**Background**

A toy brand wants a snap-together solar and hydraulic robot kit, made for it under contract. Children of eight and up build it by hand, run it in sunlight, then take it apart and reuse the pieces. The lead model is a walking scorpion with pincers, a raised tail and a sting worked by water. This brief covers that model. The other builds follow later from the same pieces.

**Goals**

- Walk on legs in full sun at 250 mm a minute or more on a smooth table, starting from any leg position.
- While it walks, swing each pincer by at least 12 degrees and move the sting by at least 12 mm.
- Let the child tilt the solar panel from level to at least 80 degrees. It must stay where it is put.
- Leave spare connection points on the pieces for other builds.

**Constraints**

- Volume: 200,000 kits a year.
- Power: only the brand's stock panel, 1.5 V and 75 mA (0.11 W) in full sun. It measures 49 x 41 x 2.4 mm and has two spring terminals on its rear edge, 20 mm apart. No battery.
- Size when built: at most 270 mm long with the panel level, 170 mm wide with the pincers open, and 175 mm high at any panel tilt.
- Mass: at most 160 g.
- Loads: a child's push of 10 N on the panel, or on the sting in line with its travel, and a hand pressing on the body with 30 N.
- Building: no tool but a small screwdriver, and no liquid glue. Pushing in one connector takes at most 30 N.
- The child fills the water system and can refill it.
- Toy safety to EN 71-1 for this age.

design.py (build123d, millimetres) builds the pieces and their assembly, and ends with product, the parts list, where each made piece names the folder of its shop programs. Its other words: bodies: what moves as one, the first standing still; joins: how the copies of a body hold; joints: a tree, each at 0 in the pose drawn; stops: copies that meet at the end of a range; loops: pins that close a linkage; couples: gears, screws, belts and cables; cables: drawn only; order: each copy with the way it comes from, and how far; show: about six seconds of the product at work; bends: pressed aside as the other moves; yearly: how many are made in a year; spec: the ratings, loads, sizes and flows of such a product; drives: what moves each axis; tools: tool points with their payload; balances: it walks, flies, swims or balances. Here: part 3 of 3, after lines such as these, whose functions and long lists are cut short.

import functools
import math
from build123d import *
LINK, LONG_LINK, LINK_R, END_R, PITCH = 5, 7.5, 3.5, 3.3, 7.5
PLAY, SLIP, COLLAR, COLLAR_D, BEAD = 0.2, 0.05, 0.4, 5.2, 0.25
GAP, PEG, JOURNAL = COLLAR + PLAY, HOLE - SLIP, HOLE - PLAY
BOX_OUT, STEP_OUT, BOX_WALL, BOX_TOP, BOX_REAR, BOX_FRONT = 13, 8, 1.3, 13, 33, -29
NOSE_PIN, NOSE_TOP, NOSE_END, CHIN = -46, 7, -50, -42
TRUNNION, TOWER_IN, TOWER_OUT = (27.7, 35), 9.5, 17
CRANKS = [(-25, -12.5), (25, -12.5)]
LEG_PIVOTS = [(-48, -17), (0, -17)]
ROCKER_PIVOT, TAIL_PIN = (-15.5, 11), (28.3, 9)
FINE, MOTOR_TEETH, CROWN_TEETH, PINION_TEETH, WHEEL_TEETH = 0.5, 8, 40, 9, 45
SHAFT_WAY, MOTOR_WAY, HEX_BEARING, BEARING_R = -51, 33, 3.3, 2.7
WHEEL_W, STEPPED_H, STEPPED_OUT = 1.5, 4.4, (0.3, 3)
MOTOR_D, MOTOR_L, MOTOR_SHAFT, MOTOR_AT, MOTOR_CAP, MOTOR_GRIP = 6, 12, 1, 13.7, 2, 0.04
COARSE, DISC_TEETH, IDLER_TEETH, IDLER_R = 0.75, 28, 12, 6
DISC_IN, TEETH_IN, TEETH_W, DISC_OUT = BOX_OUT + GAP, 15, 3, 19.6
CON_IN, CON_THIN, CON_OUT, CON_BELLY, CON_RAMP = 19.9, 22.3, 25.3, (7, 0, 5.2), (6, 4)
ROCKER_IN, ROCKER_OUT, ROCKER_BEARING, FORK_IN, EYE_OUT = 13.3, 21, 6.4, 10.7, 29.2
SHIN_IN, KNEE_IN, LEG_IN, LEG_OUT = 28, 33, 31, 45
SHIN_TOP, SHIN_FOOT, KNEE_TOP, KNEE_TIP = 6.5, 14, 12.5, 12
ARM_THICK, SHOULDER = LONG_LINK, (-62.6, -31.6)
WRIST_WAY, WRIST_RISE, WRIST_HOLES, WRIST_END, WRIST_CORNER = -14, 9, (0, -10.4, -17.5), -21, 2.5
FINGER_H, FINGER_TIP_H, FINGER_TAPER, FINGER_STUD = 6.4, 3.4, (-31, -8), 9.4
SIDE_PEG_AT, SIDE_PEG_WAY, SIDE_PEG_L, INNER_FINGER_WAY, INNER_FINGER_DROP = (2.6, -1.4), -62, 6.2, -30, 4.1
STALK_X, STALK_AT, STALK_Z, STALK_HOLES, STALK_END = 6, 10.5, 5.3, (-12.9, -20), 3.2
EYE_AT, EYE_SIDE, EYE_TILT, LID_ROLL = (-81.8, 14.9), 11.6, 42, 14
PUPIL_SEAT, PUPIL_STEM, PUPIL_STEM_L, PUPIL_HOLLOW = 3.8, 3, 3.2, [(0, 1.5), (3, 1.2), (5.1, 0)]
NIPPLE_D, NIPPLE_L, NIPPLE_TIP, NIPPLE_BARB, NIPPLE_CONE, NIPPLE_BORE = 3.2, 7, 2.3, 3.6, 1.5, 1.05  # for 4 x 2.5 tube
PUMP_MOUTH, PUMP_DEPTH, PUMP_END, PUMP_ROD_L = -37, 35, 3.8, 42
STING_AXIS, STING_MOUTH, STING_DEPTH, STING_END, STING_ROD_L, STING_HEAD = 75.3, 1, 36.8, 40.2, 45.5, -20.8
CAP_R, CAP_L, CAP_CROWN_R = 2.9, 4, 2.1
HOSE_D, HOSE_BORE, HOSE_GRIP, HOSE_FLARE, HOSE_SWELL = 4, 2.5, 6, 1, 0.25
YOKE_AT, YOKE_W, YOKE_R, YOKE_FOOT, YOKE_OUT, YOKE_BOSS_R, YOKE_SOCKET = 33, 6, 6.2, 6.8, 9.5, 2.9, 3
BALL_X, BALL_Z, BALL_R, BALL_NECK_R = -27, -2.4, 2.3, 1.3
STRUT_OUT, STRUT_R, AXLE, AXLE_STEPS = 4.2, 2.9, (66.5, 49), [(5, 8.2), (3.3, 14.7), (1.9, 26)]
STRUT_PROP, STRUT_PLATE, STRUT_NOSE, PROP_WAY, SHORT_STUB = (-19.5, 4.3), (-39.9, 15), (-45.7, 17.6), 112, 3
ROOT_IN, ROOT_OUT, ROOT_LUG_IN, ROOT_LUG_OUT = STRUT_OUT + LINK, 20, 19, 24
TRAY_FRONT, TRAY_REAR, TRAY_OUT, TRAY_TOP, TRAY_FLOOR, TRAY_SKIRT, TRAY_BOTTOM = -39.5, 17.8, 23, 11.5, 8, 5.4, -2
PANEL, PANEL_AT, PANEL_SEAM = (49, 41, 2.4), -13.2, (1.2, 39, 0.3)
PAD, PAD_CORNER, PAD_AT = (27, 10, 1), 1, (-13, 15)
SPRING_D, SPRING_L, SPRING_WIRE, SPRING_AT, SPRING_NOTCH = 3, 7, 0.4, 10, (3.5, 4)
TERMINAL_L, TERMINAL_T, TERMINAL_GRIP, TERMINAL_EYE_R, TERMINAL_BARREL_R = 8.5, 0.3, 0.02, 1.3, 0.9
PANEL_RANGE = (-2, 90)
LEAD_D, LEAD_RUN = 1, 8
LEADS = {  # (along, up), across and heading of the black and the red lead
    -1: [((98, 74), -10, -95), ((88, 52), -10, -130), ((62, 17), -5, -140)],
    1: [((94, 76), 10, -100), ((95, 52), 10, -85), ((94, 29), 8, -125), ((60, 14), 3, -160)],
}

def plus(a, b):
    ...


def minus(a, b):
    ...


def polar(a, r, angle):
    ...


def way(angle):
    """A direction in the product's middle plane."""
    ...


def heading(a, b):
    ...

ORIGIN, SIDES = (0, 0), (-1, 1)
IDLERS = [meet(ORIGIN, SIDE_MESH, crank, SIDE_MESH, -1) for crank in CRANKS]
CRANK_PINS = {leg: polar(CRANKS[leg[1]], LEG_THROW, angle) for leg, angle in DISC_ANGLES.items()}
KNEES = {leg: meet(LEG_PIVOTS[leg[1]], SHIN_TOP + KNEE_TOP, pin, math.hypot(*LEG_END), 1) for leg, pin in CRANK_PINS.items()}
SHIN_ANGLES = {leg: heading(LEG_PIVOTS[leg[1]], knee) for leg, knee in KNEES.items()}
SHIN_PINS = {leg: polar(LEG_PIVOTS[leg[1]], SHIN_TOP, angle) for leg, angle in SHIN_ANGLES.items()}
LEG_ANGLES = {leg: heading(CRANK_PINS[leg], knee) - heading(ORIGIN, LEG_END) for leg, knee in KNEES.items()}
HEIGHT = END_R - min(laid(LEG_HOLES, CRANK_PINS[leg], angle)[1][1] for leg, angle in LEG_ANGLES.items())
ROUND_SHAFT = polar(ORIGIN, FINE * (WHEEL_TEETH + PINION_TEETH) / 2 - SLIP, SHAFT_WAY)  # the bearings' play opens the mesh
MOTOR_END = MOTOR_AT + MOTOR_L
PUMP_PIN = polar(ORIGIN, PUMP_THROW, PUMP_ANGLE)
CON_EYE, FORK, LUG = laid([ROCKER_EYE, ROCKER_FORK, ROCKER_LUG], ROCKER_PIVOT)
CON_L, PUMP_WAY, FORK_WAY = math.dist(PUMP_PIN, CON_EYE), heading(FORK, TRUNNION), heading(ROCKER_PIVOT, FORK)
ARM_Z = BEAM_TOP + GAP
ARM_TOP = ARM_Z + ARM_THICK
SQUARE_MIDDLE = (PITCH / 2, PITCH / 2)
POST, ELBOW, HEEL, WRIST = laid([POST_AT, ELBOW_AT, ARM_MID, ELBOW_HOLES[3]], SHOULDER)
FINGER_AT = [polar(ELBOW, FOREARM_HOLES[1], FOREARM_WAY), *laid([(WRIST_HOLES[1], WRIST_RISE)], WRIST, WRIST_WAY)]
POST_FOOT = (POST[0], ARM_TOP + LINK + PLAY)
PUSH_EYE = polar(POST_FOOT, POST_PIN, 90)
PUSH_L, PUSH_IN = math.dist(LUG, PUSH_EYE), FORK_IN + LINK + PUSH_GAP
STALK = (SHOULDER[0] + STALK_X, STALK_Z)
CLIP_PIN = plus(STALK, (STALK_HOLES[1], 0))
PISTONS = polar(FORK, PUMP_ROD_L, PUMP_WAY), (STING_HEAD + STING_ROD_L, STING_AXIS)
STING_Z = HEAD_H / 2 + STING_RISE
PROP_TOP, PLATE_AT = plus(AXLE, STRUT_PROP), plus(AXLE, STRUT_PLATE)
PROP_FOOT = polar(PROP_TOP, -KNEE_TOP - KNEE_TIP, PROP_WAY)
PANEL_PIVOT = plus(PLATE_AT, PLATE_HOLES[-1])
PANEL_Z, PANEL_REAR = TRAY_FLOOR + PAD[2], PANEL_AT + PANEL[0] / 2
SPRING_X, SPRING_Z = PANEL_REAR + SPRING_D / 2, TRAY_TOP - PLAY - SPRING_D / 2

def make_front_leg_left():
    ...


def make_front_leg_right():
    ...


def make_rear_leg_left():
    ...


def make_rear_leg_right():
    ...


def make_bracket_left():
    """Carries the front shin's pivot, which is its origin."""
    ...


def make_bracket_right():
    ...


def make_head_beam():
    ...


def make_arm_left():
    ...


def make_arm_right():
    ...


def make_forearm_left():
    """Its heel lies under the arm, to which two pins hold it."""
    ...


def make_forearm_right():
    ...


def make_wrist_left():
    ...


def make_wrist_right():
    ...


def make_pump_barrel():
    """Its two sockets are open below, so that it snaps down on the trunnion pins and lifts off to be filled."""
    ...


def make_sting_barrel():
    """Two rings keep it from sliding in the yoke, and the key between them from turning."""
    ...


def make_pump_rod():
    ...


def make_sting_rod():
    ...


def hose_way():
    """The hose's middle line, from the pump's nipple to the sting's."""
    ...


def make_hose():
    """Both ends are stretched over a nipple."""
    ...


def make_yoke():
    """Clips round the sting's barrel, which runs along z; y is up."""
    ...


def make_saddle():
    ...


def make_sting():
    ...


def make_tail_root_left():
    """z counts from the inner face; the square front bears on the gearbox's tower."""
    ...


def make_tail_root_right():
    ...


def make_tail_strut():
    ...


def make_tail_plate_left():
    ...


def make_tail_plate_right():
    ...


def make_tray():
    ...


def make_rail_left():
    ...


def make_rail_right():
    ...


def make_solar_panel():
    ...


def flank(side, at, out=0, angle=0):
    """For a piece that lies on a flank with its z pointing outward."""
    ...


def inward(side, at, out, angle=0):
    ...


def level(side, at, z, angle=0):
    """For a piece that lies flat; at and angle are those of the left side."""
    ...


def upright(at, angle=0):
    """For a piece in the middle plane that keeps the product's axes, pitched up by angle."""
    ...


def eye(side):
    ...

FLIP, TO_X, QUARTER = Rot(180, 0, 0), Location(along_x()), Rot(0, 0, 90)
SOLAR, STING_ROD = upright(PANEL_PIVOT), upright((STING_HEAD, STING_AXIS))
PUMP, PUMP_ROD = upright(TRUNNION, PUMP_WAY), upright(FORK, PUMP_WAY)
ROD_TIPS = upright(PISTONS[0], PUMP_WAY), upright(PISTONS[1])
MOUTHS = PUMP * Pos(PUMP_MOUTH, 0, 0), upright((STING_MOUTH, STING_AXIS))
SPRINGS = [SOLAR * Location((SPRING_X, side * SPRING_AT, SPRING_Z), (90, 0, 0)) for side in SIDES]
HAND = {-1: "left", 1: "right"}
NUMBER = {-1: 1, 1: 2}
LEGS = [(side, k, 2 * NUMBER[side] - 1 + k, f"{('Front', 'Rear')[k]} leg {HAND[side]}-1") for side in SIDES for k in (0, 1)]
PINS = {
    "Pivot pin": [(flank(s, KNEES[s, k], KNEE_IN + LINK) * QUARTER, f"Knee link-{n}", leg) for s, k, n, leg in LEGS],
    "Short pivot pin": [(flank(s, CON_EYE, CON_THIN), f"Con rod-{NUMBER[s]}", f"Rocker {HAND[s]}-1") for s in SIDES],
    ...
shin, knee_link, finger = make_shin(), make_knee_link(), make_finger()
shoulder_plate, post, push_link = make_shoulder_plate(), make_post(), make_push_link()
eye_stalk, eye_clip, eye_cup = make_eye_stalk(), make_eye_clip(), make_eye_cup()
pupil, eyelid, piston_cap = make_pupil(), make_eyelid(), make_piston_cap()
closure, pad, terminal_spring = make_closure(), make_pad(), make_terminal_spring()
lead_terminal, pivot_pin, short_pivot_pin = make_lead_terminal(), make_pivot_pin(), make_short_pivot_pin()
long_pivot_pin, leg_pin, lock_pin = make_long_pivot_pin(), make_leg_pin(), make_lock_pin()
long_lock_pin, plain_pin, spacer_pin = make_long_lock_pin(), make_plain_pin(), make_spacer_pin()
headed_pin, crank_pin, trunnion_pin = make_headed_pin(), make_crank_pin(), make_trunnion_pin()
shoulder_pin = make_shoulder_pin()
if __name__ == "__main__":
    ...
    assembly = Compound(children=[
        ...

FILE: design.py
        flank(-1, LEG_PIVOTS[0], STEP_OUT) * make_bracket_left(),  # Bracket left-1
        flank(1, LEG_PIVOTS[0], STEP_OUT) * make_bracket_right(),  # Bracket right-1
        *[flank(s, LEG_PIVOTS[k], SHIN_IN, SHIN_ANGLES[s, k]) * shin for s, k, *_ in LEGS],  # Shin
        *[flank(s, SHIN_PINS[s, k], KNEE_IN, SHIN_ANGLES[s, k]) * knee_link for s, k, *_ in LEGS],  # Knee link
        inward(-1, polar(PROP_FOOT, KNEE_TIP, PROP_WAY), ROOT_IN, PROP_WAY) * knee_link,  # Knee link-5
        flank(-1, CRANK_PINS[-1, 0], LEG_IN, LEG_ANGLES[-1, 0]) * make_front_leg_left(),  # Front leg left-1
        flank(1, CRANK_PINS[1, 0], LEG_IN, LEG_ANGLES[1, 0]) * make_front_leg_right(),  # Front leg right-1
        flank(-1, CRANK_PINS[-1, 1], LEG_IN, LEG_ANGLES[-1, 1]) * make_rear_leg_left(),  # Rear leg left-1
        flank(1, CRANK_PINS[1, 1], LEG_IN, LEG_ANGLES[1, 1]) * make_rear_leg_right(),  # Rear leg right-1
        upright((SHOULDER[0], NOSE_TOP)) * make_head_beam(),  # Head beam-1
        level(-1, SHOULDER, ARM_Z) * make_arm_left(),  # Arm left-1
        level(1, SHOULDER, ARM_Z) * make_arm_right(),  # Arm right-1
        level(-1, ELBOW, ARM_Z - LINK) * make_forearm_left(),  # Forearm left-1
        level(1, ELBOW, ARM_Z - LINK) * make_forearm_right(),  # Forearm right-1
        level(-1, WRIST, ARM_TOP, WRIST_WAY) * make_wrist_left(),  # Wrist left-1
        level(1, WRIST, ARM_TOP, WRIST_WAY) * make_wrist_right(),  # Wrist right-1
        level(-1, FINGER_AT[0], ARM_Z + FINGER_H / 2) * finger,  # Finger-1
        level(1, FINGER_AT[0], ARM_Z + FINGER_H / 2) * FLIP * finger,  # Finger-2
        level(-1, FINGER_AT[1], ARM_TOP - INNER_FINGER_DROP, INNER_FINGER_WAY) * FLIP * finger,  # Finger-3
        level(1, FINGER_AT[1], ARM_TOP - INNER_FINGER_DROP, INNER_FINGER_WAY) * finger,  # Finger-4
        *[level(s, minus(POST, SQUARE_MIDDLE), ARM_TOP, 90 * (s > 0)) * shoulder_plate for s in SIDES],  # Shoulder plate
        *[flank(s, POST_FOOT, -POST[1], 90) * Rot(90, 0, 0) * post for s in SIDES],  # Post
        *[flank(s, LUG, PUSH_IN, heading(LUG, PUSH_EYE)) * push_link for s in SIDES],  # Push link
        *[flank(-1, STALK, -s * STALK_AT) * eye_stalk for s in SIDES],  # Eye stalk
        *[flank(-1, CLIP_PIN, -s * (STALK_AT - LINK)) * eye_clip for s in SIDES],  # Eye clip
        *[eye(s) * eye_cup for s in SIDES],  # Eye cup
        *[eye(s) * Pos(0, 0, PUPIL_SEAT) * pupil for s in SIDES],  # Pupil
        *[eye(s) * Rot(0, 0, LID_ROLL * (s < 0)) * eyelid for s in SIDES],  # Eyelid
        PUMP * make_pump_barrel(),  # Pump barrel-1
        PUMP_ROD * make_pump_rod(),  # Pump rod-1
        upright((YOKE_AT, STING_AXIS)) * make_sting_barrel(),  # Sting barrel-1
        STING_ROD * make_sting_rod(),  # Sting rod-1
        *[tip * Pos(-CAP_L, 0, 0) * TO_X * piston_cap for tip in ROD_TIPS],  # Piston cap
        *[mouth * Rot(turn, 0, 0) * closure for mouth in MOUTHS for turn in (0, 180)],  # Closure
        upright(ORIGIN) * make_hose(),  # Hose-1
        upright((YOKE_AT, STING_AXIS)) * TO_X * make_yoke(),  # Yoke-1
        STING_ROD * make_saddle(),  # Saddle-1
        STING_ROD * Pos(0, 0, STING_Z) * make_sting(),  # Sting-1
        flank(-1, TAIL_PIN, ROOT_IN) * make_tail_root_left(),  # Tail root left-1
        flank(1, TAIL_PIN, ROOT_IN) * make_tail_root_right(),  # Tail root right-1
        upright(AXLE) * make_tail_strut(),  # Tail strut-1
        flank(-1, PLATE_AT, STRUT_OUT) * make_tail_plate_left(),  # Tail plate left-1
        flank(1, PLATE_AT, STRUT_OUT) * make_tail_plate_right(),  # Tail plate right-1
        SOLAR * make_tray(),  # Tray-1
        SOLAR * make_rail_left(),  # Rail left-1
        SOLAR * make_rail_right(),  # Rail right-1
        *[SOLAR * Pos(PAD_AT[0], s * PAD_AT[1], TRAY_FLOOR) * pad for s in SIDES],  # Pad
        SOLAR * Pos(PANEL_AT, 0, PANEL_Z) * make_solar_panel(),  # Solar panel-1
        *[place * terminal_spring for place in SPRINGS],  # Terminal spring
        *[place * lead_terminal for place in SPRINGS],  # Lead terminal
        *[place * pivot_pin for place, *_ in PINS["Pivot pin"]],  # Pivot pin
        *[place * short_pivot_pin for place, *_ in PINS["Short pivot pin"]],  # Short pivot pin
        *[place * long_pivot_pin for place, *_ in PINS["Long pivot pin"]],  # Long pivot pin
        *[place * shoulder_pin for place, *_ in PINS["Shoulder pin"]],  # Shoulder pin
        *[place * leg_pin for place, *_ in PINS["Leg pin"]],  # Leg pin
        *[place * lock_pin for place, *_ in PINS["Lock pin"]],  # Lock pin
        *[place * long_lock_pin for place, *_ in PINS["Long lock pin"]],  # Long lock pin
        *[place * plain_pin for place, *_ in PINS["Plain pin"]],  # Plain pin
        *[place * spacer_pin for place, *_ in PINS["Spacer pin"]],  # Spacer pin
        *[place * headed_pin for place, *_ in PINS["Headed pin"]],  # Headed pin
        *[place * crank_pin for place, *_ in PINS["Crank pin"]],  # Crank pin
        *[place * trunnion_pin for place, *_ in PINS["Trunnion pin"]],  # Trunnion pin
    ])


# ---- the product
BLUE, YELLOW, WHITE, GREY = "#1d3396 plastic", "#eed80e plastic", "#ececec plastic", "#66666b plastic"
MADE = {
    ("ABS", BLUE): "Gearbox left, Gearbox right, Knee link, Front leg left, Front leg right, Rear leg left, Rear leg right, "
                   "Arm left, Arm right, Forearm left, Forearm right, Pupil, Tail strut, Tray",
    ("ABS", YELLOW): "Idler, Rocker left, Rocker right, Bracket left, Bracket right, Head beam, Wrist left, Wrist right, Push link, "
                     "Eye stalk, Eye cup, Pump rod, Sting rod, Sting, Tail plate left, Tail plate right, Rail left, Rail right",
    ("ABS", WHITE): "Output disc, Crank disc, Con rod, Shin, Finger, Shoulder plate, Post, Eyelid, Closure, Tail root left, Tail root right",
    ("acetal (POM)", GREY): ", ".join([*PINS, "Eye clip", "Yoke", "Saddle"]),
    ("PA6", YELLOW): "Motor pinion",
    ("acetal (POM)", "red plastic"): "Crown gear",
    ("PA6", "green plastic"): "Stepped gear",
    ("acetal (POM)", WHITE): "Output gear",
    ("PC", "clear blue plastic"): "Pump barrel, Sting barrel",
    ("TPE", "red rubber"): "Piston cap",
    ("cold-heading steel C10C", "steel"): "Hex shaft",
    ("steel C45", "steel"): "Round shaft",
    ("foam", "white foam"): "Pad",
}
MOTOR_UNIT = "coreless DC motor 6 x 12, 1.2 V 0.1 W, 10000 rpm, with leads"
PIECES = {
    name: {"folder": name.lower().replace(" ", "_"), "material": material, "finish": finish}
    for (material, finish), names in MADE.items() for name in names.split(", ")
}
PIECES |= {
    "Screw": {"bought": "TAPPING 2.2x9.5"},
    "Motor can": {"bought": MOTOR_UNIT, "material": "steel", "finish": "nickel steel", "grams": 1.6},
    "Motor rotor": {"bought": MOTOR_UNIT, "material": "steel", "finish": "steel", "grams": 0.12},
    "Hose": {"bought": "silicone tube 4 x 2.5, 150 long", "material": "silicone", "finish": "#2a9fe0 rubber", "tube": HOSE_D, "flexible": True},
    "Solar panel": {"bought": "solar panel 49 x 41, 1.5 V 75 mA", "material": "FR4", "finish": "#3a3a55 plastic", "grams": 8},
    "Terminal spring": {"bought": "coil spring terminal clip 3 x 7", "material": "spring steel", "finish": "nickel steel", "grams": 0.15},
    "Lead terminal": {"bought": "crimp ring terminal for a 1 mm lead", "material": "brass C260", "finish": "nickel steel", "grams": 0.1},
}

PIN_COPIES = [(f"{kind}-{k}", *pin) for kind, pins in PINS.items() for k, pin in enumerate(pins, 1)]
BODIES = {
    "frame": ["Gearbox left-1"],
    "output": ["Hex shaft-1", "Output gear-1", "Output disc-1", "Output disc-2"],
    "third stage": ["Stepped gear-2"],
    "second stage": ["Stepped gear-1"],
    "crown": ["Crown gear-1"],
    "rotor": ["Motor rotor-1", "Motor pinion-1"],
    "pump barrel": ["Pump barrel-1", "Closure-1", "Closure-2"],
    "pump rod": ["Pump rod-1", "Piston cap-1"],
    "sting": ["Sting rod-1", "Piston cap-2", "Saddle-1", "Sting-1"],
    "panel": [
        "Tray-1", "Rail left-1", "Rail right-1", "Solar panel-1",
        *(f"{name}-{n}" for name in ("Pad", "Terminal spring", "Lead terminal") for n in (1, 2)),
    ],
}
JOINS = [
    ["Motor pinion-1", "Motor rotor-1", "press"],
    *[["Hex shaft-1", copy, "press"] for copy in BODIES["output"][1:]],
    ["Pump rod-1", "Piston cap-1", "snap"],
    ["Sting rod-1", "Piston cap-2", "snap"],
    ["Closure-1", "Closure-2", "snap"],
    ["Closure-3", "Closure-4", "snap"],
    ["Hose-1", "Sting barrel-1", "press"],
    ["Saddle-1", "Sting rod-1", "press"],
    ["Yoke-1", "Sting barrel-1", "snap"],
    *[["Tail strut-1", copy, "press"] for copy in ("Yoke-1", "Knee link-5", "Tail plate left-1", "Tail plate right-1")],
]
for name, _, home, other in PIN_COPIES:
    JOINS.append([name, home, "press"])
    if name.startswith(("Plain", "Spacer", "Lock", "Long lock")):
        JOINS.append([name, other, "press"])
    if not name.startswith(("Plain", "Spacer", "Trunnion", "Crank", "Headed")):
        JOINS.append([name, other, "snap"])


def spot(at, y=0):
    return [at[0], y, at[1] + HEIGHT]


def hinge(moves, on, at, axis=(0, 1, 0), **more):
    return {"name": moves, "type": "hinge", "on": on, "moves": moves, "at": at, "axis": list(axis), **more}


def slide(name, moves, on, at, axis):
    return {"name": name, "type": "slide", "on": on, "moves": moves, "at": at, "axis": list(axis)}


def gears(follows, drive, ratio, *between):
    return {"follows": follows, "drive": drive, "ratio": ratio, "between": list(between)}


STAGE, CROWN_STAGE, SIDE_STAGE = WHEEL_TEETH / PINION_TEETH, CROWN_TEETH / MOTOR_TEETH, DISC_TEETH / IDLER_TEETH
JOINTS = [
    hinge("output", "frame", spot(ORIGIN), (0, -1, 0)),
    hinge("third stage", "frame", spot(ROUND_SHAFT, -STEPPED_OUT[1]), (0, -1, 0)),
    hinge("second stage", "frame", spot(ORIGIN, -STEPPED_OUT[0]), (0, -1, 0)),
    hinge("crown", "frame", spot(ROUND_SHAFT), (0, -1, 0)),
    hinge("rotor", "frame", spot(polar(ROUND_SHAFT, MOTOR_AT, MOTOR_WAY)), way(MOTOR_WAY)),
    hinge("left rocker", "frame", spot(ROCKER_PIVOT, -ROCKER_IN)),
    hinge("pump rod", "left rocker", spot(FORK, -FORK_IN)),
    hinge("right rocker", "pump rod", spot(FORK, FORK_IN)),
    slide("pump", "pump barrel", "pump rod", spot(polar(TRUNNION, PUMP_MOUTH, PUMP_WAY)), way(PUMP_WAY + 180)),
    slide("sting", "sting", "frame", spot((STING_MOUTH, STING_AXIS)), (-1, 0, 0)),
    hinge("panel", "frame", spot(PANEL_PIVOT), range=list(PANEL_RANGE), holds_by=["Tray-1", "Tail plate left-1"]),
]
COUPLES = [
    gears("third stage", "output", -STAGE, "Stepped gear-2", "Output gear-1"),
    gears("second stage", "third stage", -STAGE, "Stepped gear-1", "Stepped gear-2"),
    gears("crown", "second stage", -STAGE, "Crown gear-1", "Stepped gear-1"),
    gears("rotor", "crown", CROWN_STAGE, "Motor pinion-1", "Crown gear-1"),
    {"follows": "sting", "drive": "pump", "ratio": 1, "cable": True},
]
LOOPS = [
    {"between": ["pump barrel", "frame"], "at": spot(TRUNNION, -TOWER_IN), "axis": [0, 1, 0]},
    {"between": ["right rocker", "frame"], "at": spot(ROCKER_PIVOT, ROCKER_IN), "axis": [0, 1, 0]},
]
for s, k, n, leg in LEGS:
    where = f"{HAND[s]} {('front', 'rear')[k]}"
    BODIES |= {
        f"{where} idler": [f"Idler-{n}"],
        f"{where} crank": [f"Crank disc-{n}"],
        f"{where} leg": [leg],
        f"{where} shin": [f"Shin-{n}", f"Knee link-{n}"],
    }
    JOINTS += [
        hinge(f"{where} idler", "frame", spot(IDLERS[k], s * TEETH_IN), (0, -1, 0)),
        hinge(f"{where} crank", "frame", spot(CRANKS[k], s * BOX_OUT), (0, -1, 0)),
        hinge(f"{where} shin", "frame", spot(LEG_PIVOTS[k], s * BOX_OUT)),
        hinge(f"{where} leg", f"{where} shin", spot(KNEES[s, k], s * (KNEE_IN + LINK + GAP))),
    ]
    COUPLES += [
        gears(f"{where} idler", "output", -SIDE_STAGE, f"Idler-{n}", f"Output disc-{NUMBER[s]}"),
        gears(f"{where} crank", f"{where} idler", -1 / SIDE_STAGE, f"Crank disc-{n}", f"Idler-{n}"),
    ]
    LOOPS.append({"between": [f"{where} leg", f"{where} crank"], "at": spot(CRANK_PINS[s, k], s * (DISC_OUT + GAP)), "axis": [0, 1, 0]})
for s in SIDES:
    hand, n = HAND[s], NUMBER[s]
    BODIES |= {
        f"{hand} con rod": [f"Con rod-{n}"],
        f"{hand} rocker": [f"Rocker {hand}-1"],
        f"{hand} arm": [f"Arm {hand}-1", f"Forearm {hand}-1", f"Wrist {hand}-1", f"Finger-{n}", f"Finger-{n + 2}", f"Shoulder plate-{n}"],
        f"{hand} post": [f"Post-{n}"],
        f"{hand} push link": [f"Push link-{n}"],
    }
    JOINTS += [
        hinge(f"{hand} con rod", f"{hand} rocker", spot(CON_EYE, s * (CON_THIN + GAP))),
        hinge(f"{hand} arm", "frame", spot((SHOULDER[0], ARM_Z), -s * SHOULDER[1]), (0, 0, 1)),
        hinge(f"{hand} post", f"{hand} arm", spot((POST[0], ARM_TOP), -s * POST[1]), (0, 0, 1)),
        hinge(f"{hand} push link", f"{hand} post", spot(PUSH_EYE, s * PUSH_IN)),
    ]
    LOOPS += [
        {"between": [f"{hand} con rod", "output"], "at": spot(PUMP_PIN, s * CON_IN), "axis": [0, 1, 0]},
        {"between": [f"{hand} push link", f"{hand} rocker"], "type": "ball", "at": spot(LUG, s * (PUSH_IN + LINK / 2)), "axis": [0, 1, 0]},
    ]
    JOINS += [
        [f"Finger-{n}", f"Forearm {hand}-1", "press"],
        [f"Finger-{n + 2}", f"Wrist {hand}-1", "press"],
        *[[f"Post-{n}", f"{name}-{n}", "snap"] for name in ("Shoulder plate", "Push link")],
        [f"Output disc-{n}", f"Con rod-{n}", "snap"],
        [f"Gearbox {hand}-1", f"Rocker {hand}-1", "snap"],
        ["Pump rod-1", f"Rocker {hand}-1", "snap"],
        [f"Eye stalk-{n}", "Head beam-1", "press"],
        *[[f"{name}-{n}", f"Eye cup-{n}", "press"] for name in ("Eye clip", "Pupil", "Eyelid")],
        [f"Rail {hand}-1", "Tray-1", "press"],
        [f"Rail {hand}-1", "Tray-1", "snap"],
        [f"Pad-{n}", "Tray-1", "glue"],
        [f"Pad-{n}", "Solar panel-1", "glue"],
        [f"Terminal spring-{n}", "Solar panel-1", "solder"],
        [f"Lead terminal-{n}", f"Terminal spring-{n}", "clamp"],
    ]
for name, _, home, _ in PIN_COPIES:
    next((copies for copies in BODIES.values() if home in copies), BODIES["frame"]).append(name)


def put(copies, side, travel=20):
    return {"put": [copies] if isinstance(copies, str) else list(copies), "from": list(side), "travel": travel}


def pins(*pair):
    """The pins that join two pieces."""
    return [name for name, _, *ends in PIN_COPIES if set(ends) == set(pair)]


def pinned(copy, side, *bases, travel=20):
    """Pins go into what is there, and the piece onto the pins."""
    return [put([name for base in bases for name in pins(copy, base)], side, travel), put(copy, side, travel)]


def group(name, first, *steps):
    return {"group": name, "steps": [{"put": first}, *steps]}


def cylinder(name, n, axis):
    """The cap is wiped with oil before it goes into the bore."""
    return group(
        f"{name} cylinder", [f"{name} rod-1"],
        put(f"Piston cap-{n}", way(axis), 6),
        put(f"{name} barrel-1", way(axis), 40),
        put(f"Closure-{2 * n - 1}", way(axis + 90), 12),
        put(f"Closure-{2 * n}", way(axis - 90), 12),
    )


UP, DOWN, LEFT, RIGHT, REAR = (0, 0, 1), (0, 0, -1), (0, -1, 0), (0, 1, 0), (1, 0, 0)
ORDER = [
    {"put": ["Gearbox right-1"]},
    put("Round shaft-1", LEFT, 30),
    put("Crown gear-1", LEFT),
    group("motor", ["Motor can-1", "Motor rotor-1"], put("Motor pinion-1", way(MOTOR_WAY + 180), 8)),
    put("@motor", LEFT),
    # Teeth and bores of both stepped gears are wiped with the kit's silicone oil, 350 cSt. Dry, the robot stalls in mid-step.
    # The motor's pinion and the crown gear's bore stay dry, as oil would drag at their speed
    put("Stepped gear-1", LEFT),
    put("Stepped gear-2", LEFT),
    group("output shaft", ["Hex shaft-1"], put("Output gear-1", LEFT)),
    put("@output shaft", LEFT, 35),
    put("Gearbox left-1", LEFT, 30),
    put(["Screw-1", "Screw-2"], RIGHT, 30),
]
for s in SIDES:
    hand, n, out = HAND[s], NUMBER[s], (0, s, 0)
    box, legs = f"Gearbox {hand}-1", [row for row in LEGS if row[0] == s]
    # The idlers' teeth and studs, and the journals of the long pivot pins, take the same oil; pegs and sockets stay dry
    ORDER += [*pinned(f"Bracket {hand}-1", out, box), put([f"Idler-{m}" for _, _, m, _ in legs], out), put(f"Output disc-{n}", out)]
    ORDER += [step for _, _, m, _ in legs for step in pinned(f"Crank disc-{m}", out, box)]
    ORDER += [put(f"Con rod-{n}", out), *pinned(f"Rocker {hand}-1", out, f"Con rod-{n}")]
ORDER += [
    *[{"put": pins(f"Gearbox {HAND[s]}-1", "Pump barrel-1"), "path": [[0, -s * LINK, 0], [0, 0, 15]]} for s in SIDES],
    cylinder("Pump", 1, PUMP_WAY),
    put("@Pump cylinder", way(FORK_WAY)),
    *pinned("Head beam-1", UP, "Gearbox left-1", "Gearbox right-1", travel=12),
]
for s in SIDES:
    hand, n, out, gaze = HAND[s], NUMBER[s], (0, s, 0), way(180 - EYE_TILT)
    arm = f"Arm {hand}-1"
    ORDER += [
        group(
            f"{hand} eye", [f"Eye stalk-{n}"],
            *pinned(f"Eye clip-{n}", (0, -s, 0), f"Eye stalk-{n}"),
            *(put(f"{name}-{n}", gaze, 12) for name in ("Eye cup", "Pupil", "Eyelid")),
        ),
        {"put": [f"@{hand} eye"], "path": [[0, 0, -6], [-30, 0, 0]]},
        group(f"{hand} wrist", [f"Wrist {hand}-1"], put(f"Finger-{n + 2}", DOWN, 12)),
        group(
            f"{hand} pincer", [arm],
            *pinned(f"Forearm {hand}-1", DOWN, arm),
            put(f"Finger-{n}", UP, 12),
            put(pins(arm, f"Wrist {hand}-1"), UP, 12),
            put(f"@{hand} wrist", UP),
            *pinned(f"Shoulder plate-{n}", UP, arm),
            put(f"Post-{n}", UP, 15),
        ),
        put(pins(arm, "Head beam-1"), UP, 12),
        put(f"@{hand} pincer", UP, 35),
        put(f"Push link-{n}", out),
        put(f"Headed pin-{n}", out, 12),
    ]
ORDER += [
    group(
        "solar module", ["Tray-1"],
        put(["Pad-1", "Pad-2"], UP),
        # The springs come soldered to the bought panel
        group("panel", ["Solar panel-1"], put(["Terminal spring-1", "Terminal spring-2"], REAR, 6)),
        put("@panel", UP),
        put("Rail left-1", UP, 12),
        put("Rail right-1", UP, 12),
    ),
    cylinder("Sting", 2, 0),
    group(
        "tail", ["Tail strut-1"],
        put("Yoke-1", UP, 12),
        put("@Sting cylinder", UP),
        put("Saddle-1", DOWN, 14),
        *pinned("Sting-1", UP, "Sting rod-1"),
        put("Knee link-5", LEFT),
        put("Tail plate right-1", RIGHT),
        {"put": ["@solar module"], "path": [[0, -6, 0], [0, 0, 30]]},
        put("Tail plate left-1", LEFT, 8),
    ),
    *pinned("Tail root right-1", RIGHT, "Gearbox right-1"),
    put("@tail", LEFT, 60),
    *pinned("Tail root left-1", LEFT, "Gearbox left-1", "Knee link-5"),
    # The hose is pushed on both nipples as the cylinders are filled with water, and goes in with them
    # With the pistons as they stand, the sting has 2.2 mm of travel to spare at either end, or 0.08 ml.
    {"put": ["Hose-1"], "in_place": "threaded"},
    # The terminals come crimped on the motor's leads, and are only hooked into the springs here
    put(["Lead terminal-1", "Lead terminal-2"], REAR, 10),
]
for s, k, n, leg in LEGS:
    out, lower, upper = (0, s, 0), f"Shin-{n}", f"Knee link-{n}"
    ORDER += pinned(lower, out, f"Gearbox {HAND[s]}-1", f"Bracket {HAND[s]}-1")
    ORDER += pinned(upper, out, lower)
    ORDER += pinned(leg, out, f"Crank disc-{n}", upper, travel=30)  # with oil on the crank pin's journal

WATER = [(tuple(hose_way() @ (k / 8)), tuple(hose_way() % (k / 8))) for k in range(9)]
TERMINAL_END = plus(PANEL_PIVOT, (SPRING_X + TERMINAL_L, SPRING_Z))
LEAD_ENDS = [polar(ROUND_SHAFT, MOTOR_END + run, MOTOR_WAY) for run in (LEAD_RUN, 0)]

product = {
    "name": "Solar and hydraulic robot kit, built as the scorpion",
    "yearly": 200000,
    "pieces": PIECES,
    "bodies": BODIES,
    "joins": JOINS,
    "joints": JOINTS,
    "couples": COUPLES,
    "loops": LOOPS,
    # The motor takes 10 mA idle and 83 mA at 0.04 mN m. The panel's 75 mA give it 0.036 mN m, and its 83 mA in short circuit the peak.
    # That and 10000 rpm go through 625 : 1 at 60%, oiled. Legs, pump and pincers then ask 11 mN m at most; a turn carries it 21 mm, head first.
    "drives": [{"joint": "output", "by": ["Motor can-1", "Motor rotor-1"], "rated": 0.013, "peak": 0.015, "speed": 96, "brake": False}],
    "balances": True,
    # The hose is pressed on the pump's nipple as on the sting's, and flexes as that barrel swings
    # The tilted tray bends its loop down; at the stop, 7 mm are left for it over the strut.
    "bends": [["Hose-1", "Pump barrel-1"], ["Hose-1", "Tray-1"]],
    # One rail: the solar panel, 1.5 V and 75 mA, straight to the motor (1.2 V) by the red lead (plus) and the black lead (minus).
    # The kit has no driver, switch or sensor: shade, or a lead pulled from its spring, stops it.
    "cables": [
        {"d": NIPPLE_BORE - 2 * SLIP, "finish": "clear", "through": [
            ["pump rod", spot(PISTONS[0]), way(PUMP_WAY)],
            *[["frame" if k else "pump barrel", spot((x, z), y), along] for k, ((x, y, z), along) in enumerate(WATER)],
            ["sting", spot(PISTONS[1]), way(180)],
        ]},
        *[{"d": LEAD_D, "finish": colour, "through": [
            ["panel", spot(TERMINAL_END, s * SPRING_AT), way(0)],
            *[["frame", spot(at, y), way(angle)] for at, y, angle in LEADS[s]],
            *[["frame", spot(polar(at, s * (LEAD_D + PLAY) / 2, MOTOR_WAY - 90)), way(MOTOR_WAY + 180)] for at in LEAD_ENDS],
        ]} for s, colour in ((-1, "black rubber"), (1, "red rubber"))],
    ],
    "stops": [{"joint": "panel", "at": PANEL_RANGE[1], "between": ["Tray-1", "Tail plate left-1"]}],
    "tools": [{"on": "Sting-1", "at": spot((STING_HEAD + BALL_X, STING_AXIS + STING_Z + BALL_Z)), "payload_kg": 0}],  # it carries nothing
    "spec": {
        "grams": 140,
        "volts": 1.5,
        "watts": 0.11,
        "flows": [{"of": "water", "bar": 0.05, "in": spot(polar(PISTONS[0], 2, PUMP_WAY)), "out": spot(plus(PISTONS[1], (2, 0))), "bore": 1}],
        "loads": [  # a child's push of 10 N on a piston rod or the panel, and its hand on the body
            *[{"in": f"{name} barrel-1", "bar": 2.8} for name in ("Pump", "Sting")],
            {"on": "Tray-1", "newtons": 10, "way": list(DOWN), "at": spot(plus(PANEL_PIVOT, (PANEL_AT, TRAY_TOP)))},
            {"on": "Gearbox left-1", "newtons": 30, "way": list(DOWN), "at": spot((0, BOX_TOP), -LINK)},
        ],
    },
    "order": ORDER,
    "show": [
        {"move": {"panel": 30}, "seconds": 1},
        {"move": {"output": 360}, "seconds": 4, "steady": True},
        {"move": {"panel": 0}, "seconds": 1},
    ],
}
